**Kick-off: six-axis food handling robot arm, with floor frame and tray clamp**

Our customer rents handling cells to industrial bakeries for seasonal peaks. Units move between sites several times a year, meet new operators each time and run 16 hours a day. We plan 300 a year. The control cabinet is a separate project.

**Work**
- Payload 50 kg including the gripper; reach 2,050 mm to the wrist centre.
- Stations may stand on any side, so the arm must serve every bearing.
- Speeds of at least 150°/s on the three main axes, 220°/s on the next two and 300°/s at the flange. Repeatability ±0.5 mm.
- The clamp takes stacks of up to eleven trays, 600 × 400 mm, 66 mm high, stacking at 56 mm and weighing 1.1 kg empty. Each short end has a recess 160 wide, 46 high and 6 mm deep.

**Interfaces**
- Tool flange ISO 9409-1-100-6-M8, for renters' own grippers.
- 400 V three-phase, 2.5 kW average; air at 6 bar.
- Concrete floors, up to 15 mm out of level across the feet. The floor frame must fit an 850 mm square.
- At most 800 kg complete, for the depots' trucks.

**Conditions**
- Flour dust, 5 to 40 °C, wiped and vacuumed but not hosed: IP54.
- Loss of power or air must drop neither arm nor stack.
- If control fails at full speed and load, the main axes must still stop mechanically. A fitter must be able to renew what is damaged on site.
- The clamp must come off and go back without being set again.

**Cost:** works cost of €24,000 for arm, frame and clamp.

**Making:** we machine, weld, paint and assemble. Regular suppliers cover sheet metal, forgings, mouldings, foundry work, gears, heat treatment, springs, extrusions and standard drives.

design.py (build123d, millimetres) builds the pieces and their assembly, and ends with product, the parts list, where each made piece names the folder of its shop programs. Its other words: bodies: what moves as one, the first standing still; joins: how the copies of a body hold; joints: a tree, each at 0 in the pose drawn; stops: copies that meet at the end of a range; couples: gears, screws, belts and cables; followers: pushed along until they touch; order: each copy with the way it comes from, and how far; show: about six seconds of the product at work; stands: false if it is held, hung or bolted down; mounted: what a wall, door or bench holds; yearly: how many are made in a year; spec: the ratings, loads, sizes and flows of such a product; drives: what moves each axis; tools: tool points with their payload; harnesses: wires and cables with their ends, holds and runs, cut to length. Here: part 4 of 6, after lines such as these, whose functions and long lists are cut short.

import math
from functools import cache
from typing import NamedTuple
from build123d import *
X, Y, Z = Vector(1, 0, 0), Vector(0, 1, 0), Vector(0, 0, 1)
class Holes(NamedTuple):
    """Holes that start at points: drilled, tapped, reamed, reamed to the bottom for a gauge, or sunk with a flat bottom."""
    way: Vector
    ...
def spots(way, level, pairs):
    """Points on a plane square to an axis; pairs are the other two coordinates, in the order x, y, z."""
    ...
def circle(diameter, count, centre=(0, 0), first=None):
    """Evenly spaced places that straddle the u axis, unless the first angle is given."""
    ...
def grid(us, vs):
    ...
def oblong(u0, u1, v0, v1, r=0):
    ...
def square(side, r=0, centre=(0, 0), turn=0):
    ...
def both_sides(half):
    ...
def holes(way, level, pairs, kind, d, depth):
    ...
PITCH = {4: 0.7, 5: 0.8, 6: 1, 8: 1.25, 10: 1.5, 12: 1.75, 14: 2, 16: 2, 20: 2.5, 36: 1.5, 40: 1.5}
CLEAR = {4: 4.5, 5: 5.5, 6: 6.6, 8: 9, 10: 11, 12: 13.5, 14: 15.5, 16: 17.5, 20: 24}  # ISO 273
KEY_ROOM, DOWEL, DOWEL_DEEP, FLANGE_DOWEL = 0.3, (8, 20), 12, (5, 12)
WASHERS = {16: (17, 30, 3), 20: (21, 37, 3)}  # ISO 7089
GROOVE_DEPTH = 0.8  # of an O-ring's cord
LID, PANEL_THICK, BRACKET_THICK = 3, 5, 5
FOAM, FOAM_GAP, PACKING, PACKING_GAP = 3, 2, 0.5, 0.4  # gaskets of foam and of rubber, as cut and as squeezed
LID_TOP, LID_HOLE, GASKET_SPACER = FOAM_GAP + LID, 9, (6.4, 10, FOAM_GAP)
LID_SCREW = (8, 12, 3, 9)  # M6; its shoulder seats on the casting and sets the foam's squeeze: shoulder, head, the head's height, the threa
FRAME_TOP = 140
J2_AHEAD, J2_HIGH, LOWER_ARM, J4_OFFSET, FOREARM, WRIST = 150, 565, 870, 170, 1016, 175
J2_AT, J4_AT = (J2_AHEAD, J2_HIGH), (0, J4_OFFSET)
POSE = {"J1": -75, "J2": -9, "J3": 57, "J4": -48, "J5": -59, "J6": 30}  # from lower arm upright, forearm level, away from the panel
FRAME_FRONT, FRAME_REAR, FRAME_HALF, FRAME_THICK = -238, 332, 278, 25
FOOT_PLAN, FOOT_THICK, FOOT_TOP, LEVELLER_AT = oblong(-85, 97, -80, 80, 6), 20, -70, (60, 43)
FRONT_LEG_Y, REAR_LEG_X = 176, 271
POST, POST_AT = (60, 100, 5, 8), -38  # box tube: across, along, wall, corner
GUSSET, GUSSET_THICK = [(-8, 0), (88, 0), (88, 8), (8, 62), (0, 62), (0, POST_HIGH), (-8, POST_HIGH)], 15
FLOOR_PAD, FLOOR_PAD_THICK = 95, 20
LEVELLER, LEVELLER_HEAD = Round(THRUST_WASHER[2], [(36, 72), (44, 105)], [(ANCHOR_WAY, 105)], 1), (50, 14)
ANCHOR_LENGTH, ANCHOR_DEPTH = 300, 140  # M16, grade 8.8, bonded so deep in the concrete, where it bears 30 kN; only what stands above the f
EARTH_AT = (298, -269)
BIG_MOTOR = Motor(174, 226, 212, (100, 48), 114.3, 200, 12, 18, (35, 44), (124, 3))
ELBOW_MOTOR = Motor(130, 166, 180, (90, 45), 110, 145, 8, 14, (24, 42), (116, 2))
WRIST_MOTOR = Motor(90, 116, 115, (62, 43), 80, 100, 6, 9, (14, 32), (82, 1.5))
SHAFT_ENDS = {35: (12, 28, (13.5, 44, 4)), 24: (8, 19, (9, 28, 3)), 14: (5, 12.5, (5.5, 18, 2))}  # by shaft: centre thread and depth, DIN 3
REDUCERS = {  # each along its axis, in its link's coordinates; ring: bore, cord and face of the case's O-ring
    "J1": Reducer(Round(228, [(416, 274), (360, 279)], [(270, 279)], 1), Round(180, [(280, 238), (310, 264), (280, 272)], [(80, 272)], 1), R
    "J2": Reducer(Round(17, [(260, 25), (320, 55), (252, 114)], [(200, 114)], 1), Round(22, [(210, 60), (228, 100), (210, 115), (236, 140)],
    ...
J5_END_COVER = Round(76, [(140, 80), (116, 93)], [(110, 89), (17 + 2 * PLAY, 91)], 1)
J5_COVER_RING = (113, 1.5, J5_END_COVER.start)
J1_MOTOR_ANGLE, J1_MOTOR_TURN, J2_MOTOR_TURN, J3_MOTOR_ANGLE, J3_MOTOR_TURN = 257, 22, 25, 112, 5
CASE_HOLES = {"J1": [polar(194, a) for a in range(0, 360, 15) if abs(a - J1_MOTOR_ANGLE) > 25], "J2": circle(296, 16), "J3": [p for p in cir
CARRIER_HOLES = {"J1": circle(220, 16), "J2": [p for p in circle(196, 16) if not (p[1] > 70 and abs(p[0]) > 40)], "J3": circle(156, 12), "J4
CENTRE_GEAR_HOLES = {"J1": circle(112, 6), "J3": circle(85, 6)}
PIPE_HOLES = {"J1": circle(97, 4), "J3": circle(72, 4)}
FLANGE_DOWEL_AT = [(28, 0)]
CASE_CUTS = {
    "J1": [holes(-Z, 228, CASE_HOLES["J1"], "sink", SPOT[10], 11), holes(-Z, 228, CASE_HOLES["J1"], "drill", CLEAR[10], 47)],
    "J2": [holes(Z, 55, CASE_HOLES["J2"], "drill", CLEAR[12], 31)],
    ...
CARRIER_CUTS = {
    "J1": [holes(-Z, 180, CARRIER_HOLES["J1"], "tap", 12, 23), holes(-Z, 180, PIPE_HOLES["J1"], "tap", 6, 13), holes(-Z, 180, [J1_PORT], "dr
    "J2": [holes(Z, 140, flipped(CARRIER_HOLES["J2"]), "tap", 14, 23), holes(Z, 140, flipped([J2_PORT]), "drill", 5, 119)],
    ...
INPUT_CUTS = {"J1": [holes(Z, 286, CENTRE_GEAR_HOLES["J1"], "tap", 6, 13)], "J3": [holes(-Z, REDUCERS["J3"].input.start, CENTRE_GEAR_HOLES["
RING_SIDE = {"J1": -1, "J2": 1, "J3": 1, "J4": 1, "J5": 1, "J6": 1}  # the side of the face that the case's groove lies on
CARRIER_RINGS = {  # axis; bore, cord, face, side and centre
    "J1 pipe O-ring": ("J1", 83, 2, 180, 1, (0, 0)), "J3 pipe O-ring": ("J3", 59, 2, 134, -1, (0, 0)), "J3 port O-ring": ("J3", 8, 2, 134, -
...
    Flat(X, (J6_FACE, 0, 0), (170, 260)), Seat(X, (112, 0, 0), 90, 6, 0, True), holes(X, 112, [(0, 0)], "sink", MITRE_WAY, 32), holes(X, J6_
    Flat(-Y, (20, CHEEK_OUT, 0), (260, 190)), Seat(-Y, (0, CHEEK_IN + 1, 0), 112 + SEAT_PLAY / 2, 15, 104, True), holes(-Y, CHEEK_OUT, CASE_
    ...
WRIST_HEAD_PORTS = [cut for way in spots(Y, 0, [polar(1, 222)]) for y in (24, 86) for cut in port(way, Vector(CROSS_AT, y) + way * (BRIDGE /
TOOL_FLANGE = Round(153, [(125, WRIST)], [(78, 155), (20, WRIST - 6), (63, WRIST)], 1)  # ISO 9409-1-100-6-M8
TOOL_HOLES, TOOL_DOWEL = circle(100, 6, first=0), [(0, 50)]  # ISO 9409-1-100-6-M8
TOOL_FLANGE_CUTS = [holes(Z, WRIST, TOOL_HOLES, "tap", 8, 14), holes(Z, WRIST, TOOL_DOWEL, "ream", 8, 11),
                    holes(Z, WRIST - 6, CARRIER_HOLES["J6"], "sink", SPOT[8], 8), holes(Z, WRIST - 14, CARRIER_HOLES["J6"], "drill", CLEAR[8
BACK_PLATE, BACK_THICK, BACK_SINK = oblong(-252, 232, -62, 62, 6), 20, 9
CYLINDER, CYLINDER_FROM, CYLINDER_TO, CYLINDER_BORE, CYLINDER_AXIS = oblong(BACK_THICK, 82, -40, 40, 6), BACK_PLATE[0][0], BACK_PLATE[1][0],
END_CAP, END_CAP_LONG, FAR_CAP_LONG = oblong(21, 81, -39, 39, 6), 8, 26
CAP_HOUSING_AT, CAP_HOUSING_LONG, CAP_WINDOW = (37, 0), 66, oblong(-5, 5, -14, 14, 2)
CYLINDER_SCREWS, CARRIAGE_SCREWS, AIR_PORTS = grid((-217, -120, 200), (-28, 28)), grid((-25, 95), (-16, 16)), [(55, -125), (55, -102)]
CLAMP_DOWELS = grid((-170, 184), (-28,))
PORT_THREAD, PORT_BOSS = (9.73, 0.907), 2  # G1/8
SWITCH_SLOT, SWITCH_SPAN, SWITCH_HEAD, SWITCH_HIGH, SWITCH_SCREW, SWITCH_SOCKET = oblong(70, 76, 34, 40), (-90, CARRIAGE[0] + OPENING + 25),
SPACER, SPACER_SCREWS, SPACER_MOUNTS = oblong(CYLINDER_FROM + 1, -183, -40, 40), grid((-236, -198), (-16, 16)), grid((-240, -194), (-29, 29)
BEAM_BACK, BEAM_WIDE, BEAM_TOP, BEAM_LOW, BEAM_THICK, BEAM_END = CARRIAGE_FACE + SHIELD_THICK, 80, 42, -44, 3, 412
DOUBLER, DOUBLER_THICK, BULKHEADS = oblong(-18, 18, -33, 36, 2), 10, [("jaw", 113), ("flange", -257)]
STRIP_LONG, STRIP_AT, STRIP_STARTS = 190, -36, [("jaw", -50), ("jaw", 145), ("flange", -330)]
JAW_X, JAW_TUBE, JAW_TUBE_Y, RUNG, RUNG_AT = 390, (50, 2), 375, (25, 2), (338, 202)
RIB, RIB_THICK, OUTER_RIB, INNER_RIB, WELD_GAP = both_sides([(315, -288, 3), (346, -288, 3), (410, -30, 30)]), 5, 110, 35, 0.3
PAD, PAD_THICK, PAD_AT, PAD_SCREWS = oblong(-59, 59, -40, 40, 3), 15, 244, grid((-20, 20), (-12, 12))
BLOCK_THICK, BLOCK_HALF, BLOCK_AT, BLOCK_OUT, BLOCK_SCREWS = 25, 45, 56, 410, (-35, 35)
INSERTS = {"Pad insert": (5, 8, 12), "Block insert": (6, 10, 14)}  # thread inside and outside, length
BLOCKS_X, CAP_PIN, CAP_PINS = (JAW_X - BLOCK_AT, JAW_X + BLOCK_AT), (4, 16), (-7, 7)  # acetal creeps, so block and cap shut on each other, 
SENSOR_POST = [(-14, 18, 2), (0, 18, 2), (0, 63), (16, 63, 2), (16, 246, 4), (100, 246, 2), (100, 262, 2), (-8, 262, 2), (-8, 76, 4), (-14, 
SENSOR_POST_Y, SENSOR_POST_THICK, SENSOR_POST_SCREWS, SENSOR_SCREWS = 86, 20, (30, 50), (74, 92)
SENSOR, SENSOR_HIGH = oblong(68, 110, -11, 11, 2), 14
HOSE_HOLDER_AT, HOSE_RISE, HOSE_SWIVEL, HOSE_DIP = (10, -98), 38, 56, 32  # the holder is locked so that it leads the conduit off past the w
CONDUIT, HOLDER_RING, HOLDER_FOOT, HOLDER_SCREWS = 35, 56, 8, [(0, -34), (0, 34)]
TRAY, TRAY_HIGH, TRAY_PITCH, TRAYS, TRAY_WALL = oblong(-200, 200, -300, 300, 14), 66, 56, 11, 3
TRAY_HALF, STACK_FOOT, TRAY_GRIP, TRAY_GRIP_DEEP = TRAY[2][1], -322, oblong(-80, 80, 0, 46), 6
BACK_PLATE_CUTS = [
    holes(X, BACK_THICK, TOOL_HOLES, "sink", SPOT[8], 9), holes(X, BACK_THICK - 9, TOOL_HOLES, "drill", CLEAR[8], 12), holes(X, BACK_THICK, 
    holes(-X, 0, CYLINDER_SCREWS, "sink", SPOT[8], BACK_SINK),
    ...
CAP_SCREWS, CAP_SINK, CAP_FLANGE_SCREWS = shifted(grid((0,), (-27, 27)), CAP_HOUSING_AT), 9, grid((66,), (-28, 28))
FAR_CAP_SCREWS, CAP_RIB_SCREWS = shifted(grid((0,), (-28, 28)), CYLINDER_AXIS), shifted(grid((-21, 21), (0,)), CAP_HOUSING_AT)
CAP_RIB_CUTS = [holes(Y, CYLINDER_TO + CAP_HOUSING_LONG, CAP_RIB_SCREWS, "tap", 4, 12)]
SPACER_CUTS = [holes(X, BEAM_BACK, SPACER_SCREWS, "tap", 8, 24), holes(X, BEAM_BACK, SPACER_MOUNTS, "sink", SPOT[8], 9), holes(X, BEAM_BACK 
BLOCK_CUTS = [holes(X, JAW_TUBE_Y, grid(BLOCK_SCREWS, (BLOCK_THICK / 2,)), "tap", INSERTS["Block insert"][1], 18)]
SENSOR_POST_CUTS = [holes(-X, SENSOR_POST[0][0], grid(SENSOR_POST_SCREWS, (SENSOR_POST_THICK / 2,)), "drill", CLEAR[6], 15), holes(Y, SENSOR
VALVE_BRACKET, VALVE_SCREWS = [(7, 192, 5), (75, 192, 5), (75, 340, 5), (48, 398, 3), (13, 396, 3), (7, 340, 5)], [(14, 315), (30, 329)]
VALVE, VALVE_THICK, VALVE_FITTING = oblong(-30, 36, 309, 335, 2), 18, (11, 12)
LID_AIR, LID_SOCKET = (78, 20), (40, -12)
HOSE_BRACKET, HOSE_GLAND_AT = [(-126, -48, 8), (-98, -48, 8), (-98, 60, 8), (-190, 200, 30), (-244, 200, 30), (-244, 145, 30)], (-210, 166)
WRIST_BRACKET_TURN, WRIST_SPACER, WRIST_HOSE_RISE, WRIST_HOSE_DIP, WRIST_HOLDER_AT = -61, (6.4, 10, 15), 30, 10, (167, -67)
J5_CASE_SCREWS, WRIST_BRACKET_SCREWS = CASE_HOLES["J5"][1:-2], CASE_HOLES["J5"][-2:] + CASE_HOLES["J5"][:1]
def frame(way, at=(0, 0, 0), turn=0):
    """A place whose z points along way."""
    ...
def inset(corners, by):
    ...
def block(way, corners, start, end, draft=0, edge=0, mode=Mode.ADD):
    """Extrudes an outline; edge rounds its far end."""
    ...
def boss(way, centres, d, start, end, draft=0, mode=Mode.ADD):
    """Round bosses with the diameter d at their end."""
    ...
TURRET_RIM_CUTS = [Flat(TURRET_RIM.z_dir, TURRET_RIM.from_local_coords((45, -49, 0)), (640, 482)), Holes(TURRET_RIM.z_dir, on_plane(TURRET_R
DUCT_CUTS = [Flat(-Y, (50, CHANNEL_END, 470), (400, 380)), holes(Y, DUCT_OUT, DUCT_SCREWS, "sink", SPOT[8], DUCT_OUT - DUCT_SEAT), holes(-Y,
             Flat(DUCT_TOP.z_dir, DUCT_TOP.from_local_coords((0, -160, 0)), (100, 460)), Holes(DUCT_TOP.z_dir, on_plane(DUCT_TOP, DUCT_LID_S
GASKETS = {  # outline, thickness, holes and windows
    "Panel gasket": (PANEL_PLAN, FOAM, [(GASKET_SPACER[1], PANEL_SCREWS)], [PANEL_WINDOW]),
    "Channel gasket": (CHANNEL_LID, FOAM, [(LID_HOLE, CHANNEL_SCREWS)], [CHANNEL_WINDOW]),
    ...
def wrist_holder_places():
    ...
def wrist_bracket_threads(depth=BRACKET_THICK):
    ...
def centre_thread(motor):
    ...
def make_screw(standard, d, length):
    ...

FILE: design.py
def make_hose_holder(rise, swivel=0, dip=0):
    with BuildPart() as piece:
        block(Z, oblong(-10, 10, -41, 41, 6), 0, HOLDER_FOOT)
        boss(Z, [(0, 0)], 18, HOLDER_FOOT, rise)
        with Locations(Pos(0, 0, rise) * Rot(0, 0, swivel)):
            Cylinder(HOLDER_RING / 2, 19, rotation=(0, 90, 0))
            Box(16, 34, HOLDER_RING / 2 + 7, align=(Align.CENTER, Align.CENTER, Align.MIN))
            Cylinder(CONDUIT / 2 + 4, 22, rotation=(0, 90 - dip, 0))
            Cylinder(CONDUIT / 2, HOLDER_RING, rotation=(0, 90 - dip, 0), mode=Mode.SUBTRACT)
        boss(Z, HOLDER_SCREWS, CLEAR[6], 0, HOLDER_FOOT, mode=Mode.SUBTRACT)
    return piece.part


def make_dough_tray():
    foot = TRAY_HIGH - TRAY_PITCH
    with BuildPart() as piece:
        block(Z, inset(TRAY, 8.5), 0, foot)
        block(Z, TRAY, TRAY_HIGH, foot, edge=3)
        block(Z, inset(TRAY, 8), TRAY_HIGH, foot + TRAY_WALL, mode=Mode.SUBTRACT)
        block(Z, inset(TRAY, 8.5 + TRAY_WALL), TRAY_HIGH, TRAY_WALL, mode=Mode.SUBTRACT)
        for side in (1, -1):
            block(Y, TRAY_GRIP, side * TRAY_HALF, side * (TRAY_HALF - TRAY_GRIP_DEEP), mode=Mode.SUBTRACT)
        with Locations(*[(x, y, TRAY_HIGH) for x, y in grid((-196, 196), (-200, -70, 70, 200))]):
            Box(12, 50, 12, mode=Mode.SUBTRACT)
    return piece.part


# ---------------------------------------------------------------- The links' frames, in the pose at work
BASE = Pos(0, 0, FRAME_TOP)
TURRET = BASE * Rot(0, 0, 180 + POSE["J1"])
ARM = TURRET * Pos(J2_AHEAD, 0, J2_HIGH) * Rot(0, POSE["J2"], 0)
ELBOW = ARM * Pos(0, 0, LOWER_ARM) * Rot(0, POSE["J3"], 0)
STACK = ELBOW * Pos(0, 0, J4_OFFSET)
FORE = STACK * Rot(POSE["J4"], 0, 0)
KNUCKLE = FORE * Pos(FOREARM, 0, 0)
HEAD = KNUCKLE * Rot(0, POSE["J5"], 0)
FLANGE = HEAD * Rot(POSE["J6"], 0, 0)
TOOL = FLANGE * Pos(WRIST, 0, 0)


def at(link, way, level=0, place=(0, 0), turn=0):
    return link * frame(way, spots(way, level, [place])[0], turn)


def each(link, way, level, places):
    return [at(link, way, level, place) for place in places]


def in_mesh(wheel, pinion, angle, wheel_turn):
    """How far a pinion at that angle is turned, for its gap to meet the wheel's tooth."""
    return angle + 180 + (180 + (angle - wheel_turn) * GEARS[wheel].teeth) / GEARS[pinion].teeth


LEGS = [(BASE * Pos(FRAME_FRONT, side * FRONT_LEG_Y) * Rot(0, 0, 180), -side) for side in (1, -1)] + [(BASE * Pos(REAR_LEG_X, side * FRAME_HALF) * Rot(0, 0, side * 90), -side) for side in (1, -1)]
ANCHORS = [leg * Pos(LEVELLER_AT[0], hand * LEVELLER_AT[1], -FRAME_TOP) for leg, hand in LEGS]
LEVELLER_TOP = FLOOR_PAD_THICK + LEVELLER.outside[-1][1]
PANEL_BACK, END_BACK, BRACKET_BACK = BASE_REAR + FOAM_GAP, ELBOW_END - FOAM_GAP, GEAR_CASE_SEAT + 2
J5_COVER_FACE = -J5_END_COVER.outside[0][1]
WRIST_BRACKET_AT = at(HEAD, -Y, J5_COVER_FACE - WRIST_SPACER[2], turn=WRIST_BRACKET_TURN)
HOLDERS_AT = [at(TOOL, Z, BACK_PLATE[2][1], HOSE_HOLDER_AT), *[WRIST_BRACKET_AT * place for place in wrist_holder_places()]]
PANEL_FACE, END_FACE = PANEL_BACK + PANEL_THICK, END_BACK - LID
REDUCER_AT = {"J1": TURRET, "J2": at(TURRET, Y, 0, J2_AT), "J3": at(ELBOW, Y), "J4": at(STACK, X), "J5": at(HEAD, -Y), "J6": at(HEAD, X)}
CARRIER_AT = {"J1": BASE, "J2": at(ARM, Y), "J3": at(ARM, Y, 0, (0, LOWER_ARM)), "J4": at(FORE, X), "J5": at(KNUCKLE, -Y), "J6": at(FLANGE, X)}
HALF_TOOTH = 180 / BEVELS["J6"][1]
KNUCKLE_SHAFT_TURN = HALF_TOOTH + POSE["J4"]
HEAD_SHAFT_TURN = in_mesh("Wrist spur gear", "Wrist spur gear", 0, KNUCKLE_SHAFT_TURN - POSE["J5"])
WHEELS = at(STACK, X)  # the teeth of the three wheels stand in line, so that the pinions slide past them
INPUT_AT = {**REDUCER_AT, "J1": at(TURRET, Z, turn=J1_MOTOR_ANGLE), "J3": at(ELBOW, Y, turn=-J3_MOTOR_ANGLE), "J5": at(KNUCKLE, -Y, turn=180 - POSE["J4"]), "J6": at(HEAD, X, turn=HALF_TOOTH - HEAD_SHAFT_TURN)}
J3_GEAR_AT, KNUCKLE_SHAFT, HEAD_SHAFT = at(ELBOW, -Y, turn=J3_MOTOR_ANGLE), at(KNUCKLE, Y, turn=KNUCKLE_SHAFT_TURN), at(HEAD, Y, 0, (CROSS_AT, 0), HEAD_SHAFT_TURN)
MOTORS = {"J1": BIG_MOTOR, "J2": BIG_MOTOR, "J3": ELBOW_MOTOR, "J4": WRIST_MOTOR, "J5": WRIST_MOTOR, "J6": WRIST_MOTOR}
MOTOR_AT = {"J1": at(TURRET, -Z, J1_MOTOR_FACE, J1_MOTOR_AT, -J1_MOTOR_TURN), "J2": at(TURRET, Y, J2_MOTOR_FACE, J2_AT, 90 - J2_MOTOR_TURN), "J3": at(ELBOW, Y, J3_MOTOR_FACE, J3_MOTOR_AT, -J3_MOTOR_TURN),
            **{axis: at(STACK, X, ELBOW_FRONT, place, WRIST_MOTOR_ANGLE[axis] + 135) for axis, place in WRIST_MOTOR_AT.items()}}
ENCODER_AT = {**MOTOR_AT, "J1": MOTOR_AT["J1"] * Rot(0, 0, -70)}
ROTOR_AT = {"J1": at(TURRET, -Z, J1_MOTOR_FACE, J1_MOTOR_AT, -in_mesh("J1 centre gear", "J1 pinion", J1_MOTOR_ANGLE, J1_MOTOR_ANGLE)), "J2": at(TURRET, Y, J2_MOTOR_FACE, J2_AT),
            "J3": at(ELBOW, Y, J3_MOTOR_FACE, J3_MOTOR_AT, -in_mesh("J3 centre gear", "J3 pinion", J3_MOTOR_ANGLE, J3_MOTOR_ANGLE)),
            **{axis: at(STACK, X, ELBOW_FRONT, place, in_mesh(f"{axis} wheel", f"{axis} pinion", WRIST_MOTOR_ANGLE[axis], 0)) for axis, place in WRIST_MOTOR_AT.items()}}
CLIP_AT = {"base": at(BASE, -Z, BASE_CLIP_FACE, BASE_CLIPS[0], 90), "channel": at(TURRET, Z, CHANNEL_CLIP_FACE, CHANNEL_CLIP, 180), "shoulder": at(ARM, Y, ARM_CLIPS[0][1], ARM_CLIPS[0][0], 180),
           "elbow": at(ELBOW, Z, ELBOW_CLIP_FACE, ELBOW_CLIP, 180), "arm head": at(ARM, Y, ARM_CLIPS[1][1], ARM_CLIPS[1][0], 180),
           "base 2": at(BASE, -Z, BASE_CLIP_FACE, BASE_CLIPS[1], -90), "tub": at(TURRET, -Y, J2_MOTOR_FACE, TUB_CLIP, 90)}
JAWS = {"jaw": TOOL, "flange": TOOL * Rot(180, 0, 0)}
CASE_ON = {"J1": "turret", "J2": "turret", "J3": "elbow", "J4": "elbow", "J5": "wrist", "J6": "wrist"}
CARRIER_ON = {"J1": "base", "J2": "lower arm", "J3": "lower arm", "J4": "forearm", "J5": "forearm", "J6": "flange"}
MOTOR_ON = {**CASE_ON, "J5": "elbow", "J6": "elbow"}
MOTOR_KINDS = {"Large": ("J1", "J2"), "Elbow": ("J3",), "Wrist": ("J4", "J5", "J6")}
BEARING_AT = {  # the body of the inner ring, that of the outer, and the place
    "6818": [("J1 input", "turret", TURRET * Pos(0, 0, GEAR_ROOF))],
    "6813": [("J3 input", "elbow", at(ELBOW, Y, J3_BEARING))],
    "6807": [("J5 tube", "elbow", at(STACK, X, BEARING_PLATE.inside[0][1]))],
    "6005": [("J6 shaft", "elbow", at(STACK, X, GEARS["J6 wheel"].blank.start))],
    "6910": [("forearm", "wrist", at(HEAD, Y, SIDE_BEARING))],
    "6305": [("J5 tube", "forearm", at(KNUCKLE, X, TUBE_BEARING))],
    "6800": [("J4 rotor", "elbow", at(STACK, X, TIP_BEARING, WRIST_MOTOR_AT["J4"]))],
    "6001": [("J6 shaft", "forearm", at(KNUCKLE, X, NOSE_BEARING))],
    "6203": [(inner, outer, shaft * Pos(0, 0, z)) for inner, outer, shaft in (("knuckle shaft", "forearm", KNUCKLE_SHAFT), ("head shaft", "wrist", HEAD_SHAFT)) for z in CROSS_BEARINGS],
}


def on(body, *places):
    return [(body, place) for place in places]


def on_jaws(*places):
    return [(body, jaw * place) for body, jaw in JAWS.items() for place in places]

def on_cross_shafts(place):
    return [("knuckle shaft", KNUCKLE_SHAFT * place), ("head shaft", HEAD_SHAFT * place)]


def key_at(shaft, which):
    return Pos(0, 0, KEY_SEATS[shaft][which][1])


def ring_at(cord, face, into, centre=(0, 0)):
    return Pos(*centre, face + into * GROOVE_DEPTH * cord / 2)


def in_threads(name, cuts):
    """The mouths of the threads among cuts, on each copy of a piece."""
    return [(body, place * frame(cut.way, mouth)) for body, place in PLACES[name] for cut in cuts if cut.kind == "tap" for mouth in cut.points]


HERE = Location()
PLACES = {  # body and place of each copy
    "Frame plate": on("base", BASE * Pos(0, 0, -FRAME_THICK)),
    "Frame post": on("base", *[leg * Pos(POST_AT, 0, FOOT_TOP) for leg, _ in LEGS]),
    "Frame foot": on("base", *[at(leg, Z * hand, FOOT_TOP - FOOT_THICK * (hand > 0)) for leg, hand in LEGS]),
    "Frame gusset": on("base", *[at(leg, -Y, GUSSET_THICK / 2, (0, FOOT_TOP)) for leg, _ in LEGS]),
    "Floor pad": on("base", *ANCHORS),
    "Leveller": on("base", *[anchor * Pos(0, 0, FLOOR_PAD_THICK) for anchor in ANCHORS]),
    "Leveller lock nut": on("base", *[anchor * Pos(0, 0, FRAME_TOP + FOOT_TOP) for anchor in ANCHORS]),
    "Thrust washer": on("base", *[anchor * Pos(0, 0, FLOOR_PAD_THICK) for anchor in ANCHORS]),
    "Anchor stud": on("base", *[anchor * Pos(0, 0, ANCHOR_LENGTH - ANCHOR_DEPTH) for anchor in ANCHORS]),
    "Anchor washer": on("base", *[anchor * Pos(0, 0, LEVELLER_TOP) for anchor in ANCHORS]),
    "Anchor nut": on("base", *[anchor * Pos(0, 0, LEVELLER_TOP + WASHERS[16][2]) for anchor in ANCHORS]),
    "Base": on("base", BASE),
    "Base washer": on("base", *each(BASE, Z, BASE_FOOT, BASE_BOLTS)),
    "Stop guard": on("base", BASE * Pos(GUARD_X, 0, GUARD_FACE)),
    "Swing stop": on("swing stop", at(BASE, X, SWING_X - SWING_THICK / 2, (0, SWING_PIVOT), -SWING_TILT)),
    "Swing pin": on("base", at(BASE, X, SWING_X - SWING_PIN[1] / 2, (0, SWING_PIVOT))),
    "Connector panel": on("base", at(BASE, X, PANEL_BACK)),
    "Panel gasket": on("base", at(BASE, X, BASE_REAR)),
    "Gasket spacer": on("base", *each(BASE, X, BASE_REAR, PANEL_SCREWS)) + on("elbow", *each(ELBOW, -Y, ELBOW_END, END_SCREWS[-2:])),
    "Fuse holder": on("base", at(BASE, X, PANEL_FACE, FUSE_AT)),
    "Fuse holder nut": on("base", at(BASE, -X, PANEL_BACK, FUSE_AT)),
    "Earth nut": on("base", at(BASE, -X, PANEL_BACK, PANEL_EARTH_AT)),
    "Fitting nut": on("base", at(BASE, -X, PANEL_BACK, AIR_INLET_AT)) + on("elbow", *each(ELBOW, Y, END_BACK, [LID_AIR, LID_SOCKET])),
    **{name: on("base", at(BASE, X, PANEL_FACE, place)) for name, (place, _, _) in SOCKETS.items()},
    "Battery box": on("base", at(BASE, X, PANEL_FACE, BATTERY_AT)),
    "Battery cell": on("base", *each(BASE, X, PANEL_FACE + FITTING_FLANGE - D_CELL[1], square(CELL_PITCH, 0, BATTERY_AT))),
    "Battery lid": on("base", at(BASE, X, PANEL_FACE + FITTING_FLANGE, BATTERY_AT)),
    "Air bulkhead": on("base", at(BASE, X, PANEL_FACE, AIR_INLET_AT)) + on("elbow", at(ELBOW, -Y, END_FACE, LID_AIR)),
    "Tool socket": on("elbow", at(ELBOW, -Y, END_FACE, LID_SOCKET)),
    "J1 cable pipe": on("base", BASE),
    "J1 centre gear": on("J1 input", INPUT_AT["J1"]),
    "J1 lip seal": on("turret", TURRET * Pos(0, 0, 321)),
    "Turret": on("turret", TURRET),
    "Turret gasket": on("turret", TURRET * TURRET_RIM.location),
    "Turret cover": on("turret", at(TURRET * TURRET_RIM.location, Z, FOAM_GAP)),
    "Channel gasket": on("turret", at(TURRET, Z, CHANNEL_TOP)),
    "Channel lid": on("turret", at(TURRET, Z, CHANNEL_TOP + FOAM_GAP)),
    "Riser gasket": on("turret", at(TURRET, -Y, RISER_FACE + FOAM)),
    "Riser lid": on("turret", at(TURRET, -Y, RISER_FACE + LID_TOP)),
    "Vent cap": on("turret", at(TURRET, Z, VENT_FACE, VENT_AT)),
    "Cable duct": on("turret", TURRET),
    "Duct gasket": on("turret", TURRET * DUCT_TOP.location),
    "Duct lid": on("turret", at(TURRET * DUCT_TOP.location, Z, FOAM_GAP)),
    "Stop dog": on("turret", TURRET * Pos(SWING_X, 0, 0)),
    "Stop buffer": on("turret", *[TURRET * frame(cut.way, *cut.points) for cut in BUFFER_THREADS]),
    "Lower arm": on("lower arm", ARM),
    "V-ring": on("lower arm", at(ARM, Y, HUB_SHOULDER)),
    "Elbow buffer": on("lower arm", at(ARM, -Y, ELBOW_BUFFER_SEAT, (0, LOWER_ARM), ELBOW_BUFFER_ANGLE)),
    "Buffer pin": on("lower arm", *each(ARM, -Y, ELBOW_BUFFER_SEAT + BUFFER_PIN[1] - ELBOW_BUFFER_THICK, PAD_PINS)),
    "Shoulder gasket": on("lower arm", at(ARM, -Y, ARM_BOX_FACE + FOAM)),
    "Shoulder lid": on("lower arm", at(ARM, -Y, ARM_BOX_FACE + LID_TOP)),
    "Arm head gasket": on("lower arm", at(ARM, -Y, HEAD_FACE + FOAM)),
    "Arm head lid": on("lower arm", at(ARM, -Y, HEAD_FACE + LID_TOP)),
    "Port cap": on("lower arm", at(ARM, Y, HEAD_FACE + LID_TOP, HEAD_PORT)),
    "J3 cable pipe": on("lower arm", CARRIER_AT["J3"]),
    "J3 centre gear": on("J3 input", J3_GEAR_AT),
    "J3 lip seal": on("elbow", at(ELBOW, -Y, J3_SEAL + SEALS["J3"][2])),
    "Elbow housing": on("elbow", ELBOW),
    "Elbow gasket": on("elbow", ELBOW * ELBOW_RIM.location),
    "Elbow cover": on("elbow", at(ELBOW * ELBOW_RIM.location, Z, FOAM_GAP)),
    "End lid gasket": on("elbow", at(ELBOW, -Y, ELBOW_END)),
    "Elbow end lid": on("elbow", at(ELBOW, -Y, END_BACK)),
    "Valve bracket": on("elbow", at(ELBOW, -Y, END_FACE)),
    **{name: on("elbow", at(ELBOW, -Y, END_FACE - BRACKET_THICK)) for name in ("Valve", "Valve coil")},
    "Hose bracket": on("elbow", at(STACK, X, BRACKET_BACK)),
    "Hose gland": on("elbow", at(STACK, X, BRACKET_BACK, HOSE_GLAND_AT)),
    "Gland nut": on("elbow", at(STACK, -X, BRACKET_BACK, HOSE_GLAND_AT)),
    "Wrist bracket spacer": on("wrist", *each(HEAD, -Y, J5_COVER_FACE, WRIST_BRACKET_SCREWS)),
    "Wrist bracket": on("wrist", WRIST_BRACKET_AT),
    "Wrist hose holder": on("wrist", *HOLDERS_AT[1:]),
    "Gear case": on("elbow", STACK),
    "Bearing plate": on("elbow", at(STACK, X)),
    "J4 wheel": on("J4 input", WHEELS),
    "J5 wheel": on("J5 tube", WHEELS),
    "J6 wheel": on("J6 shaft", WHEELS),
    "Wheel snap ring": on("J5 tube", WHEELS * Pos(0, 0, CLIP_GROOVES["J5 wheel"][1])),
    "Pinion journal": on("J4 rotor", ROTOR_AT["J4"]),
    **{f"{axis} pinion": on(f"{axis} rotor", place) for axis, place in ROTOR_AT.items() if axis != "J2"},
    **{f"{kind} pinion washer": [(f"{axis} rotor", ROTOR_AT[axis] * Pos(0, 0, GEARS[f"{axis} pinion"].blank.inside[0][1])) for axis in axes if axis != "J2"] for kind, axes in MOTOR_KINDS.items()},
    "Forearm collar": on("forearm", at(FORE, X)),
    "J4 lip seal": on("forearm", at(FORE, X, COLLAR.inside[0][1])),
    "Forearm O-ring": on("forearm", at(FORE, X) * ring_at(ROOT_RING[1], FOREARM_ROOT, -1)),
    "Wrist O-ring": on("forearm", at(FORE, X) * ring_at(END_RING[1], FOREARM_END, 1)),
    "Forearm": on("forearm", FORE),
    "J5 drive tube": on("J5 tube", WHEELS),
    "J6 drive shaft": on("J6 shaft", WHEELS),
    "Wave spring": on("J6 shaft", WHEELS * Pos(0, 0, GEARS["J6 wheel"].face[1])),
    "Shaft seal": on("J5 tube", WHEELS * Pos(0, 0, SHAFTS["J5 drive tube"].inside[0][1] - SHAFT_SEAL[2])),
    "Steady bush": on("J5 tube", WHEELS * Pos(0, 0, STEADY_AT)),
    "Tube lip seal": on("forearm", at(KNUCKLE, -X, TUBE_SEAL)),
    "Wrist housing": on("forearm", KNUCKLE),
    "Wrist trunnion": on("forearm", at(KNUCKLE, Y)),
    "J5 lip seal": on("wrist", at(HEAD, -Y, SIDE_SEAL + SEALS["J5"][2])),
    "Large circlip": on("forearm", at(KNUCKLE, -X, TUBE_BEARING)),
    "Small circlip": on("wrist", at(HEAD, Y, CROSS_CLIP, (CROSS_AT, 0))),
    "Large mitre gear": on("J5 tube", at(STACK, -X, FOREARM)) + on("J5 input", INPUT_AT["J5"]),
    "Small mitre gear": on("J6 shaft", at(STACK, X, FOREARM)) + on_cross_shafts(HERE) + on("J6 input", INPUT_AT["J6"] * Pos(0, 0, CROSS_AT)),
    "Large shim": on("J5 tube", at(KNUCKLE, -X, -BEVELS["J5"][6])),
    "Small shim": on("J6 shaft", at(KNUCKLE, X, BEVELS["J6"][6])),
    "Cross shaft": on_cross_shafts(HERE),
    "Wrist spur gear": on_cross_shafts(HERE),
    "Gear clip": on_cross_shafts(Pos(0, 0, CLIP_GROOVES["Cross shaft"][1])),
    "Tube key": on("J5 tube", *[WHEELS * key_at("J5 drive tube", k) for k in (0, 1)]),
    "Shaft key": on("J6 shaft", WHEELS * key_at("J6 drive shaft", 0)),
    "Mitre key": on("J6 shaft", WHEELS * key_at("J6 drive shaft", 1)) + on_cross_shafts(key_at("Cross shaft", 0)),
    "Spur key": on_cross_shafts(key_at("Cross shaft", 1)),
    "Wrist head": on("wrist", HEAD),
    "Wrist gasket": on("wrist", at(HEAD, -Y, SIDE_FACE + PACKING)),
    "Wrist cover": on("wrist", HEAD * Pos(0, PACKING_GAP, 0)),
    "Tool flange": on("flange", at(FLANGE, X)),
    "Dowel": on("elbow", at(STACK, X, ELBOW_FRONT - DOWEL_DEEP, GEAR_CASE_DOWELS[0])) + on("flange", *each(TOOL, X, -DOWEL[1] / 2, TOOL_DOWEL), at(TOOL, X, BACK_THICK - DOWEL[1] / 2, CLAMP_DOWELS[0])),
    "Diamond dowel": on("elbow", at(STACK, X, ELBOW_FRONT - DOWEL_DEEP, GEAR_CASE_DOWELS[1], X.get_angle(Vector(GEAR_CASE_DOWELS[1]) - Vector(GEAR_CASE_DOWELS[0]))))
    + on("forearm", *each(FORE, X, FOREARM_ROOT - DOWEL[1] / 2, ROOT_DOWEL), *each(FORE, -X, FOREARM_END + DOWEL[1] / 2, END_DOWEL)) + on("flange", at(TOOL, X, BACK_THICK - DOWEL[1] / 2, CLAMP_DOWELS[1])),
    "Flange dowel": on("flange", *each(FLANGE, X, TOOL_FLANGE.inside[0][1] - FLANGE_DOWEL[1] / 2, FLANGE_DOWEL_AT)),
    "Grease nipple": on("turret", at(TURRET, -Y, J2_MOTOR_FACE, J2_GREASE)) + on("elbow", at(ELBOW, -X, J3_GREASE_FACE, J3_GREASE), at(STACK, -X, ELBOW_FRONT, GEAR_CASE_GREASE)),
    "Arm clip": list(zip(("base", "turret", "lower arm", "elbow", "lower arm"), CLIP_AT.values())),
    "Turret clip": on("base", CLIP_AT["base 2"]) + on("turret", CLIP_AT["tub"]),
    **{f"{axis} reducer case": on(CASE_ON[axis], place) for axis, place in REDUCER_AT.items()},
    "J5 reducer cover": on("wrist", REDUCER_AT["J5"]),
    "J5 cover O-ring": on("wrist", REDUCER_AT["J5"] * ring_at(*J5_COVER_RING[1:], -1)),
    **{f"{axis} reducer carrier": on(CARRIER_ON[axis], place) for axis, place in CARRIER_AT.items()},
    **{f"{axis} reducer input": on("J2 rotor" if axis == "J2" else f"{axis} input", place) for axis, place in INPUT_AT.items()},
    **{f"{axis} O-ring": on(CASE_ON[axis], place * ring_at(*REDUCERS[axis].ring[1:], RING_SIDE[axis])) for axis, place in REDUCER_AT.items()},
    **{name: on(CARRIER_ON[axis], CARRIER_AT[axis] * ring_at(*ring)) for name, (axis, _, *ring) in CARRIER_RINGS.items()},
    **{f"{kind} {part}": [(MOTOR_ON[axis], places[axis]) for axis in axes] for kind, axes in MOTOR_KINDS.items() for part, places in (("motor", MOTOR_AT), ("encoder", ENCODER_AT))},
    **{f"{kind} motor O-ring": [(MOTOR_ON[axis], MOTOR_AT[axis] * ring_at(MOTORS[axis].ring[1], 0, -1)) for axis in axes] for kind, axes in MOTOR_KINDS.items()},
    **{f"{kind} rotor": [(f"{axis} rotor", ROTOR_AT[axis]) for axis in axes] for kind, axes in MOTOR_KINDS.items()},
    **{f"Bearing {size} {ring}": [(row[k], row[2]) for row in rows] for size, rows in BEARING_AT.items() for k, ring in enumerate(("inner", "outer"))},
    "Centring ring": on("flange", at(TOOL, X)),
    **{name: on("flange", TOOL) for name in ("Back plate", "Cylinder barrel", "Cylinder head", "Cylinder foot", "Beam spacer", "Fixed beam")},
    **{name: on("jaw", TOOL) for name in ("Cylinder carriage", "Carriage shield", "Moving beam")},
    "Beam strip": [(body, TOOL * Pos(BEAM_BACK + BEAM_WIDE / 2, y, STRIP_AT) * Rot(0, 0, 90)) for body, y in STRIP_STARTS],
    "Beam doubler": [(body, at(TOOL, X, BEAM_BACK + BEAM_THICK, (y, 0))) for body, screws in zip(JAWS, (CARRIAGE_SCREWS, SPACER_SCREWS)) for y, _ in screws[::2]],
    "Beam bulkhead": [(body, at(TOOL, -Y, y + BEAM_THICK)) for body, y in BULKHEADS],
    "Jaw tube": on_jaws(at(HERE, X, 0, (JAW_TUBE_Y, 0))),
    "Jaw rung": on_jaws(*each(HERE, X, 0, both_sides([RUNG_AT]))),
    "Jaw rib": on_jaws(*[at(HERE, X, JAW_X + side * INNER_RIB - RIB_THICK / 2) for side in (-1, 1)]),
    "Jaw lattice rib": on_jaws(*[at(HERE, X, JAW_X + side * OUTER_RIB - RIB_THICK / 2) for side in (-1, 1)]),
    "Jaw pad": [(body, at(jaw, Y, TRAY_HALF, place, turn)) for (body, jaw), turn in zip(JAWS.items(), (0, 180)) for place in both_sides([(JAW_X, PAD_AT)])],
    "Pad tab": on_jaws(*[at(HERE, Y, TRAY_HALF + PAD_THICK, place, turn) for place in both_sides([(JAW_X, PAD_AT)]) for turn in (180, 0)]),
    **{name: on_jaws(*[at(HERE, X, x - BLOCK_THICK / 2) for x in BLOCKS_X]) for name in ("Jaw block", "Jaw block cap")},
    "Block insert": on_jaws(*each(HERE, Y, JAW_TUBE_Y - INSERTS["Block insert"][2], grid(BLOCKS_X, BLOCK_SCREWS))),
    "Cap pin": on_jaws(*each(HERE, Y, BLOCK_OUT - CAP_PIN[1], grid(BLOCKS_X, CAP_PINS))),
    "Sensor post": on("flange", at(TOOL, -Y, SENSOR_POST_Y + SENSOR_POST_THICK / 2)),
    "Stack sensor": on("flange", TOOL * Pos(0, SENSOR_POST_Y, SENSOR_POST[6][1])),
    "Jaw switch": on("flange", TOOL),
    "Throttle": on("flange", *each(TOOL, Z, CYLINDER[2][1] + PORT_BOSS, AIR_PORTS)),
    "Hose holder": on("flange", HOLDERS_AT[0]),
    "Dough tray": on("flange", *[TOOL * Pos(JAW_X, 0, STACK_FOOT + k * TRAY_PITCH) for k in range(TRAYS)]),
}
PLACES["Pad insert"] = [(body, place) for body, pad in PLACES["Jaw pad"] for place in each(pad, Z, PAD_THICK - INSERTS["Pad insert"][2], PAD_SCREWS)]


def motor_screws(*axes):
    return [(MOTOR_ON[axis], place) for axis in axes for place in each(MOTOR_AT[axis], -Z, -MOTORS[axis].ear, circle(MOTORS[axis].circle, 4)[MOTORS[axis] is WRIST_MOTOR:])]


CAP, SET, SHOULDERED = "ISO4762", "ISO4026", ("shoulder", 6, LID_TOP + LID_SCREW[3])
SCREWS = {  # standard, thread and length; body and place of each copy
    "Base bolt": (("ISO4017", 20, 45), on("base", *each(BASE, Z, BASE_FOOT + WASHERS[20][2], BASE_BOLTS))),
    "Eye hole screw": ((CAP, 16, 20), on("base", *each(BASE, Z, BASE_STEP, EYE_HOLES))),
    "Guard screw": ((CAP, 6, 12), on("base", *each(BASE, Z, GUARD_FACE + LID, GUARD_SCREWS))),
    "Earth screw": ((CAP, 6, 10), on("base", at(BASE, Z, 0, EARTH_AT))),
    "Swing pin screw": ((SET, 6, PIN_SCREW), on("base", *each(BASE, Z, SWING_PIVOT + SWING_PIN[0] / 2 + PIN_SCREW, PIN_SCREW_AT))),
    "Earth stud": ((CAP, 6, 16), on("base", at(BASE, X, PANEL_FACE, PANEL_EARTH_AT))),
    "Panel screw": ((CAP, 6, 16), on("base", *each(BASE, X, PANEL_FACE, PANEL_SCREWS))),
    "Socket screw": ((CAP, 4, 8), on("base", *each(BASE, X, PANEL_FACE + FITTING_FLANGE, PANEL_TAPS))),
    "Battery lid screw": ((CAP, 4, 12), on("base", at(BASE, X, PANEL_FACE + 2 * FITTING_FLANGE, BATTERY_AT))),
    "J1 carrier screw": ((CAP, 12, 45), on("base", *each(BASE, -Z, BASE_UNDER, CARRIER_HOLES["J1"]))),
    "J1 case screw": ((CAP, 10, 50), on("turret", *each(TURRET, -Z, 239, CASE_HOLES["J1"]))),
    "J1 pipe screw": ((CAP, 6, 16), on("base", *each(BASE, -Z, PIPES["J1"].start, PIPE_HOLES["J1"]))),
    "J1 gear screw": ((CAP, 6, 20), on("J1 input", *each(INPUT_AT["J1"], Z, 296, CENTRE_GEAR_HOLES["J1"]))),
    "J1 motor screw": ((CAP, 12, 35), motor_screws("J1")),
    "J1 grease plug": ((CAP, 12, 16), on("turret", at(TURRET, Z, GREASE_PAD_TOP, J1_GREASE)) + in_threads("Base", BASE_DRAIN)),
    "J2 case screw": ((CAP, 12, 45), on("turret", *each(REDUCER_AT["J2"], Z, 55, CASE_HOLES["J2"]))),
    "J2 carrier screw": ((CAP, 14, 45), on("lower arm", *each(ARM, Y, J2_SEAT, CARRIER_HOLES["J2"]))),
    "J2 motor screw": ((CAP, 12, 35), motor_screws("J2")),
    "Buffer screw": ((CAP, 6, 16), [(body, place * Pos(0, 0, BUFFER_SEAT)) for body, place in PLACES["Stop buffer"]]),
    "Elbow buffer screw": ((CAP, 6, 12), on("lower arm", *each(ARM, -Y, ELBOW_BUFFER_SEAT - BUFFER_SCREW_SEAT, PAD_THREAD))),
    "Duct screw": ((CAP, 8, 35), on("turret", *each(TURRET, Y, DUCT_SEAT, DUCT_SCREWS))),
    "J3 case screw": ((CAP, 10, 60), on("elbow", *each(REDUCER_AT["J3"], Z, 112, CASE_HOLES["J3"]))),
    "J3 carrier screw": ((CAP, 12, 40), on("lower arm", *each(CARRIER_AT["J3"], Z, J3_SEAT, CARRIER_HOLES["J3"]))),
    "J3 pipe screw": ((CAP, 6, 16), on("lower arm", *each(CARRIER_AT["J3"], Z, PIPES["J3"].outside[1][1], PIPE_HOLES["J3"]))),
    "J3 gear screw": ((CAP, 6, 20), on("J3 input", *each(J3_GEAR_AT, Z, GEARS["J3 centre gear"].face[1] - 7, CENTRE_GEAR_HOLES["J3"]))),
    "J3 motor screw": ((CAP, 8, 25), motor_screws("J3")),
    "Wrist motor screw": ((CAP, 6, 20), motor_screws("J4", "J5", "J6")),
    "Gear case screw": ((CAP, 10, 30), on("elbow", *each(STACK, X, GEAR_CASE_SEAT, GEAR_CASE_SCREWS[2:]))),
    "Wrist holder screw": ((CAP, 6, 14), on("wrist", *[place for holder in HOLDERS_AT[1:] for place in each(holder, Z, HOLDER_FOOT, HOLDER_SCREWS)])),
    "Wrist bracket screw": ((CAP, 6, 50), on("wrist", *each(HEAD, -Y, J5_COVER_FACE - WRIST_SPACER[2] - BRACKET_THICK, WRIST_BRACKET_SCREWS))),
    "Hose bracket screw": ((CAP, 10, 35), on("elbow", *each(STACK, X, BRACKET_BACK + BRACKET_THICK, GEAR_CASE_SCREWS[:2]))),
    "J4 case screw": ((CAP, 6, 50), on("elbow", *each(STACK, X, 309, CASE_HOLES["J4"]))),
    "J4 carrier screw": ((CAP, 8, 30), on("forearm", *each(FORE, X, COLLAR_SEAT, CARRIER_HOLES["J4"]))),
    "Forearm screw": ((CAP, 8, 30), on("forearm", *each(FORE, X, ROOT_SEAT, ROOT_SCREWS))),
    "Wrist screw": ((CAP, 6, 25), on("forearm", *each(FORE, -X, END_SEAT, END_FLANGE_SCREWS))),
    "J5 case screw": ((CAP, 6, 30), on("wrist", *each(HEAD, -Y, J5_COVER_FACE, J5_CASE_SCREWS))),
    "J5 carrier screw": ((CAP, 8, 45), on("forearm", *each(CARRIER_AT["J5"], Z, 79, CARRIER_HOLES["J5"]))),
    "Wrist cover screw": ((CAP, 5, 30), on("wrist", *each(HEAD, Y, WRIST_COVER_OUT + PACKING_GAP - 5, WRIST_COVER_SCREWS))),
    "J6 case screw": ((CAP, 5, 35), on("wrist", *each(HEAD, X, 143, CASE_HOLES["J6"]))),

    "J6 carrier screw with thread lock": ((CAP, 8, 20), on("flange", *each(FLANGE, X, WRIST - 14, CARRIER_HOLES["J6"]))),  # 12.9, at 24 kN each: friction holds 660 N m
    **{f"{kind} pinion screw": ((standard, d, length), [(body, place * Pos(0, 0, washer[2])) for body, place in PLACES[f"{kind} pinion washer"]])
       for kind, standard, length in (("Large", "ISO4017", 25), ("Elbow", "ISO4017", 20), ("Wrist", CAP, 12)) for d, _, washer in [SHAFT_ENDS[MOTORS[MOTOR_KINDS[kind][0]].shaft[0]]]},
    "Large mitre screw": ((SET, 5, 6), [(body, place * Pos(0, 0, -0.5)) for body, place in in_threads("Large mitre gear", BEVEL_CUTS["J5"])]),
    "Small mitre screw": ((SET, 4, 6), in_threads("Small mitre gear", BEVEL_CUTS["J6"])),
    "Bearing plate screw": ((SET, 8, 30), on("elbow", at(STACK, -Z, -BEARING_PLATE.outside[0][0] / 2 - 30, PLATE_SCREW_AT))),
    "Grease plug": ((SET, 6, 6), in_threads("Lower arm", ARM_PORT) + in_threads("Gear case", GEAR_CASE_PORTS) + in_threads("Wrist housing", KNUCKLE_PORTS) + in_threads("Wrist head", WRIST_HEAD_PORTS)
                    + in_threads("Lower arm", ARM_HEAD_PORT)),  # set flush; the patch locks and seals it
    "Clip screw": ((CAP, 6, 12), [(body, place * Pos(0, 0, LID)) for body, place in PLACES["Arm clip"] + PLACES["Turret clip"]]),
    "Turret cover screw": (SHOULDERED, on("turret", *each(TURRET * TURRET_RIM.location, Z, LID_TOP, TURRET_RIM_SCREWS))),
    "Rim blanking screw": (("flanged", 6, 10), on("elbow", *each(ELBOW * ELBOW_RIM.location, Z, 0, RIM_PLUG))),
    "Elbow cover screw": (SHOULDERED, on("elbow", *each(ELBOW * ELBOW_RIM.location, Z, LID_TOP, ELBOW_RIM_SCREWS))),
    "Channel lid screw": (SHOULDERED, on("turret", *each(TURRET, Z, CHANNEL_TOP + LID_TOP, CHANNEL_SCREWS))),
    "Riser lid screw": (SHOULDERED, on("turret", *each(TURRET, Y, RISER_FACE + LID_TOP, RISER_SCREWS))),
    "Duct lid screw": (SHOULDERED, on("turret", *each(TURRET * DUCT_TOP.location, Z, LID_TOP, DUCT_LID_SCREWS))),
    "Arm lid screw": (SHOULDERED, on("lower arm", *each(ARM, Y, ARM_BOX_FACE + LID_TOP, ARM_LID_SCREWS), *each(ARM, Y, HEAD_FACE + LID_TOP, HEAD_SCREWS))),
    "End lid screw": (SHOULDERED, on("elbow", *each(ELBOW, -Y, END_FACE, END_SCREWS[:-2]))),
    "Valve bracket screw": ((CAP, 6, 20), on("elbow", *each(ELBOW, -Y, END_FACE - BRACKET_THICK, END_SCREWS[-2:]))),
    "Valve screw": ((CAP, 4, 25), on("elbow", *each(ELBOW, -Y, END_FACE - BRACKET_THICK - VALVE_THICK, VALVE_SCREWS))),
    "Tool screw": ((CAP, 8, 20), on("flange", *each(TOOL, X, BACK_THICK - 9, TOOL_HOLES))),
    "Cylinder head screw": ((CAP, 8, 70), on("flange", *each(TOOL, Y, CYLINDER_TO + CAP_HOUSING_LONG - CAP_SINK, CAP_SCREWS))),
    "Cylinder flange screw": ((CAP, 6, 20), on("flange", *each(TOOL, Y, CYLINDER_TO + END_CAP_LONG, CAP_FLANGE_SCREWS))),
    "Cylinder rib screw": ((CAP, 4, 10), in_threads("Cylinder head", CAP_RIB_CUTS)),
    "Cylinder screw": ((CAP, 8, 30), on("flange", *each(TOOL, -Y, CYLINDER_FROM - FAR_CAP_LONG + CAP_SINK, FAR_CAP_SCREWS))),
    "Back plate screw": ((CAP, 8, 25), on("flange", *each(TOOL, -X, BACK_SINK, CYLINDER_SCREWS))),
    "Spacer screw": ((CAP, 8, 25), on("flange", *each(TOOL, X, BEAM_BACK - 9, SPACER_MOUNTS))),
    "Beam screw": ((CAP, 8, 30), on("jaw", *each(TOOL, X, BEAM_BACK + BEAM_THICK + DOUBLER_THICK, CARRIAGE_SCREWS)) + on("flange", *each(TOOL, X, BEAM_BACK + BEAM_THICK + DOUBLER_THICK, SPACER_SCREWS))),
    "Pad screw": ((CAP, 5, 16), [(body, screw) for body, pad in PLACES["Jaw pad"] for screw in each(pad, Z, PAD_THICK + RIB_THICK, PAD_SCREWS)]),
    "Block screw": (("flanged", 6, 45), on_jaws(*each(HERE, Y, BLOCK_OUT, grid(BLOCKS_X, BLOCK_SCREWS)))),
    "Post screw": ((CAP, 6, 25), on("flange", *each(TOOL, -X, SENSOR_POST[0][0], grid((SENSOR_POST_Y,), SENSOR_POST_SCREWS)))),
    "Sensor screw": ((CAP, 4, 20), on("flange", *each(TOOL, Z, SENSOR_POST[6][1] + SENSOR_HIGH, grid(SENSOR_SCREWS, (SENSOR_POST_Y,))))),
    "Switch screw": ((CAP, 4, 25), on("flange", at(TOOL, Z, CYLINDER[2][1] + SWITCH_HIGH, SWITCH_SCREW))),
    "Holder screw": ((CAP, 6, 20), on("flange", *each(HOLDERS_AT[0], Z, HOLDER_FOOT, HOLDER_SCREWS))),
}
PLACES.update({name: places for name, (_, places) in SCREWS.items()})


def placed(name, piece):
    return [place * piece for _, place in PLACES[name]]


def screws(name):
    return placed(name, make_screw(*SCREWS[name][0]))


# ---------------------------------------------------------------- What each piece is
IRON, DUCTILE, A356, SHEET_ALLOY, BAR_ALLOY = "cast iron", "ductile iron", "aluminium A356", "aluminium 5052-H32", "aluminium 6061-T6"
MILD, STAINLESS, SHAFT_STEEL, C45, POM, COVER_SHEET = "mild steel S235", "stainless steel 304", "alloy steel 42CrMo4", "steel C45", "acetal (POM)", "PC-ABS V0"
GEAR_STEEL = "case-hardening steel 16MnCr5"  # flanks can't be ground here, so they are hobbed with more backlash for what the quench warps
HARD_STEEL, HARD_STAINLESS, TOUGH_STEEL = "wear steel 450 HB", "stainless steel 420", "structural steel S355"
WHITE, GREY, BLACK, GREEN = "#f4f3f0 paint", "#7c7f7b paint", "#1b1c1e paint", "#2fa58c plastic"


def tapped(cuts):
    return [{"male": False, "d": cut.d, "pitch": PITCH[cut.d], "from": list(point), "to": list(point - cut.way * cut.depth)}
            for cut in cuts if isinstance(cut, Holes) and cut.kind == "tap" for point in cut.points]


def through(places, d, thickness):
    return tapped([holes(Z, thickness, places, "tap", d, thickness)])


def stud(d, pitch, start, end):
    return [{"male": True, "d": d, "pitch": pitch, "from": [0, 0, start], "to": [0, 0, end]}]


def bore_thread(d, pitch, start, end, place=(0, 0)):
    return [{"male": False, "d": d, "pitch": pitch, "from": [*place, start], "to": [*place, end]}]


def bought(name, material, finish, grams=None, threads=(), **more):
    return {"bought": name, "material": material, "finish": finish, **({"grams": grams} if grams else {}), **({"threads": threads} if threads else {}), **more}


def bought_screw(name):
    """Screws in metal, but for the earth terminals, have a nylon locking patch, DIN 267-28, which also seals a plug's thread."""
    (standard, d, length), ((body, _), *_) = SCREWS[name]
    if standard == "shoulder":
        return bought(f"low-head shoulder screw M{d}, shoulder {LID_SCREW[0]} x {LID_TOP}, A2, with locking patch", "stainless steel", "stainless steel", 7, stud(d, PITCH[d], -LID_TOP, -length))
    if standard == "flanged":
        return bought(f"flanged button head screw M{d}x{length}, A2, with locking patch", "stainless steel", "stainless steel", threads=stud(d, PITCH[d], 0, -length))
    black = standard in (CAP, SET) and (body not in JAWS or "carrier" in name)
    patch = name not in ("Battery lid screw", "Earth screw", "Earth stud")
    return {"bought": f"{standard} M{d}x{length}" + " 12.9" * (black and standard == CAP) + " with locking patch" * patch, "finish": "blackened steel" if black else "stainless steel"}


MADE = {  # material, finish, planned threads
    "Frame plate": (MILD, GREY, through(BASE_BOLTS, 20, FRAME_THICK) + tapped(FRAME_CUTS[1:])), "Frame foot": (MILD, GREY, through([LEVELLER_AT], 36, FOOT_THICK)),
    "Frame post": (MILD, GREY, []), "Frame gusset": (MILD, GREY, []), "Floor pad": (MILD, BLACK, []),
    "Base": (IRON, WHITE, tapped(BASE_CUTS + BASE_DRAIN)), "Turret": (DUCTILE, WHITE, tapped(TURRET_CUTS + TURRET_RIM_CUTS + J1_MOTOR_THREADS + BUFFER_THREADS)), "Lower arm": (DUCTILE, WHITE, tapped(ARM_CUTS)),
    "Cable duct": (A356, WHITE, tapped(DUCT_CUTS)), "Elbow housing": (A356, WHITE, tapped(ELBOW_CUTS)), "Gear case": (A356, WHITE, tapped(GEAR_CASE_CUTS + GEAR_CASE_PORTS + PLATE_SCREW_THREAD)),
    "Forearm": (A356, WHITE, tapped(FOREARM_CUTS)), "Wrist housing": (A356, WHITE, tapped(KNUCKLE_CUTS + KNUCKLE_PORTS)), "Wrist head": (A356, WHITE, tapped(WRIST_HEAD_CUTS + WRIST_HEAD_PORTS)), "Wrist cover": (A356, WHITE, []),
    "Turret cover": (COVER_SHEET, "#f4f3f0 plastic", []), "Elbow cover": (COVER_SHEET, "#f4f3f0 plastic", []),
    **{name: (SHEET_ALLOY, WHITE, []) for name in ("Channel lid", "Riser lid", "Duct lid", "Shoulder lid", "Arm head lid")},
    "Connector panel": (MILD, WHITE, through(PANEL_TAPS, 4, PANEL_THICK)),
    "Elbow end lid": (MILD, WHITE, []), "Stop guard": (MILD, WHITE, []),
    "Swing stop": (HARD_STEEL, WHITE, []), "Stop dog": (TOUGH_STEEL, "nickel", []), "Stop buffer": (STAINLESS, "stainless steel", []), "Elbow buffer": (SHEET_ALLOY, "aluminium", []),
    **{name: ("foam", "#e6e5e1 foam", []) if thick == FOAM else ("rubber NBR", "black rubber", []) for name, (_, thick, _, _) in GASKETS.items()},
    "Valve bracket": (STAINLESS, "stainless steel", through(VALVE_SCREWS, 4, BRACKET_THICK)), "Hose bracket": (STAINLESS, "stainless steel", []),
    "Wrist bracket": (STAINLESS, "stainless steel", tapped(wrist_bracket_threads())),
    **{name: (GEAR_STEEL, "steel", []) for name in GEARS}, "Pinion journal": (SHAFT_STEEL, "steel", []),
    "J5 drive tube": ("hardened shaft steel", "steel", []), "J6 drive shaft": (SHAFT_STEEL, "steel", []), "Cross shaft": (HARD_STAINLESS, "steel", []), "Wrist trunnion": (HARD_STAINLESS, "steel", []),
    "J1 cable pipe": (C45, "steel", []), "J3 cable pipe": (C45, "steel", []), "Bearing plate": (BAR_ALLOY, "aluminium", []),
    "Forearm collar": (BAR_ALLOY, WHITE, tapped(COLLAR_CUTS)), "Tool flange": (C45, "nickel", tapped(TOOL_FLANGE_CUTS)),
    "Centring ring": (BAR_ALLOY, "aluminium", []), "Back plate": (BAR_ALLOY, "aluminium", tapped(BACK_PLATE_CUTS)), "Beam spacer": (BAR_ALLOY, "aluminium", tapped(SPACER_CUTS)),
    "Sensor post": (BAR_ALLOY, "aluminium", tapped(SENSOR_POST_CUTS)), "Carriage shield": (MILD, "#46484c paint", []),
    **{name: (STAINLESS, "stainless steel", []) for name in ("Fixed beam", "Moving beam", "Beam strip", "Beam doubler", "Beam bulkhead", "Jaw tube", "Jaw rung", "Jaw rib", "Jaw lattice rib", "Pad tab")},
    "Jaw pad": (POM, GREEN, through(PAD_SCREWS, INSERTS["Pad insert"][1], PAD_THICK)), "Jaw block": (POM, GREEN, tapped(BLOCK_CUTS)), "Jaw block cap": (POM, GREEN, []),
}
REDUCER_UNITS = {  # name, grams of case, carrier and input, the case's colour
    "J1": ("hollow two-stage cycloidal reducer, size 320C, 37:1, 3136 N m, with two angular contact main bearings", (36000, 38000, 3500), BLACK),
    "J2": ("two-stage cycloidal reducer, size 380N, 135:1, 3724 N m, with two angular contact main bearings", (14500, 29000, 900), BLACK),
    "J3": ("hollow two-stage cycloidal reducer, size 160C, 46:1, 1568 N m, with two angular contact main bearings", (12500, 11000, 6500), BLACK),
    "J4": ("hollow cycloidal reducer, size 35C, 35:1, 340 N m, with two angular contact main bearings", (3600, 3400, 700), BLACK),
    "J5": ("cycloidal reducer, size 35N, 35:1, 340 N m, with two angular contact main bearings", (1300, 2100, 330), "#6d6f74 paint"),
    "J6": ("cycloidal reducer, size 20N, 41:1, 200 N m, with two angular contact main bearings", (1700, 1500, 90), "#a4a6ad paint"),
}
MOTOR_UNITS = {  # name, grams of stator, rotor and encoder
    "Large": ("AC servo motor 4.5 kW 400 V 30 N m 4000 rpm, flange 174, with 90 V brake 55 N m and absolute encoder", (22000, 8700, 500)),
    "Elbow": ("AC servo motor 2.7 kW 400 V 12 N m 4000 rpm, flange 130, with 90 V brake 20 N m and absolute encoder", (10000, 3600, 400)),
    "Wrist": ("AC servo motor 1 kW 400 V 3.5 N m 5000 rpm, flange 90, with 90 V brake 5 N m and absolute encoder", (3600, 1100, 250)),
}
PIECES = {
    **{name: {"folder": name.lower().replace(" ", "_"), "material": material, "finish": finish, **({"threads": threads} if threads else {})} for name, (material, finish, threads) in MADE.items()},
    **{name: bought_screw(name) for name in SCREWS},
    **{f"{axis} reducer {part}": bought(name, "steel", colour if part == "case" else "steel", grams[k], tapped(cuts.get(axis, [])))
       for axis, (name, grams, colour) in REDUCER_UNITS.items() for k, (part, cuts) in enumerate((("case", CASE_CUTS), ("carrier", CARRIER_CUTS), ("input", INPUT_CUTS)))},
    **{f"{kind} {part}": bought(name, "steel", finish, grams[k], tapped(centre_thread(MOTORS[MOTOR_KINDS[kind][0]])) * (part == "rotor"))
       for kind, (name, grams) in MOTOR_UNITS.items() for k, (part, finish) in enumerate((("motor", BLACK), ("rotor", "steel"), ("encoder", "#c0281e plastic")))},
    **{f"{axis} O-ring": {"bought": "ORING {}x{}".format(*unit.ring)} for axis, unit in REDUCERS.items()},
    **{name: {"bought": "ORING {}x{}".format(*ring)} for name, ring in (*((name, row[1:]) for name, row in CARRIER_RINGS.items()), ("Forearm O-ring", ROOT_RING), ("Wrist O-ring", END_RING), ("J5 cover O-ring", J5_COVER_RING))},
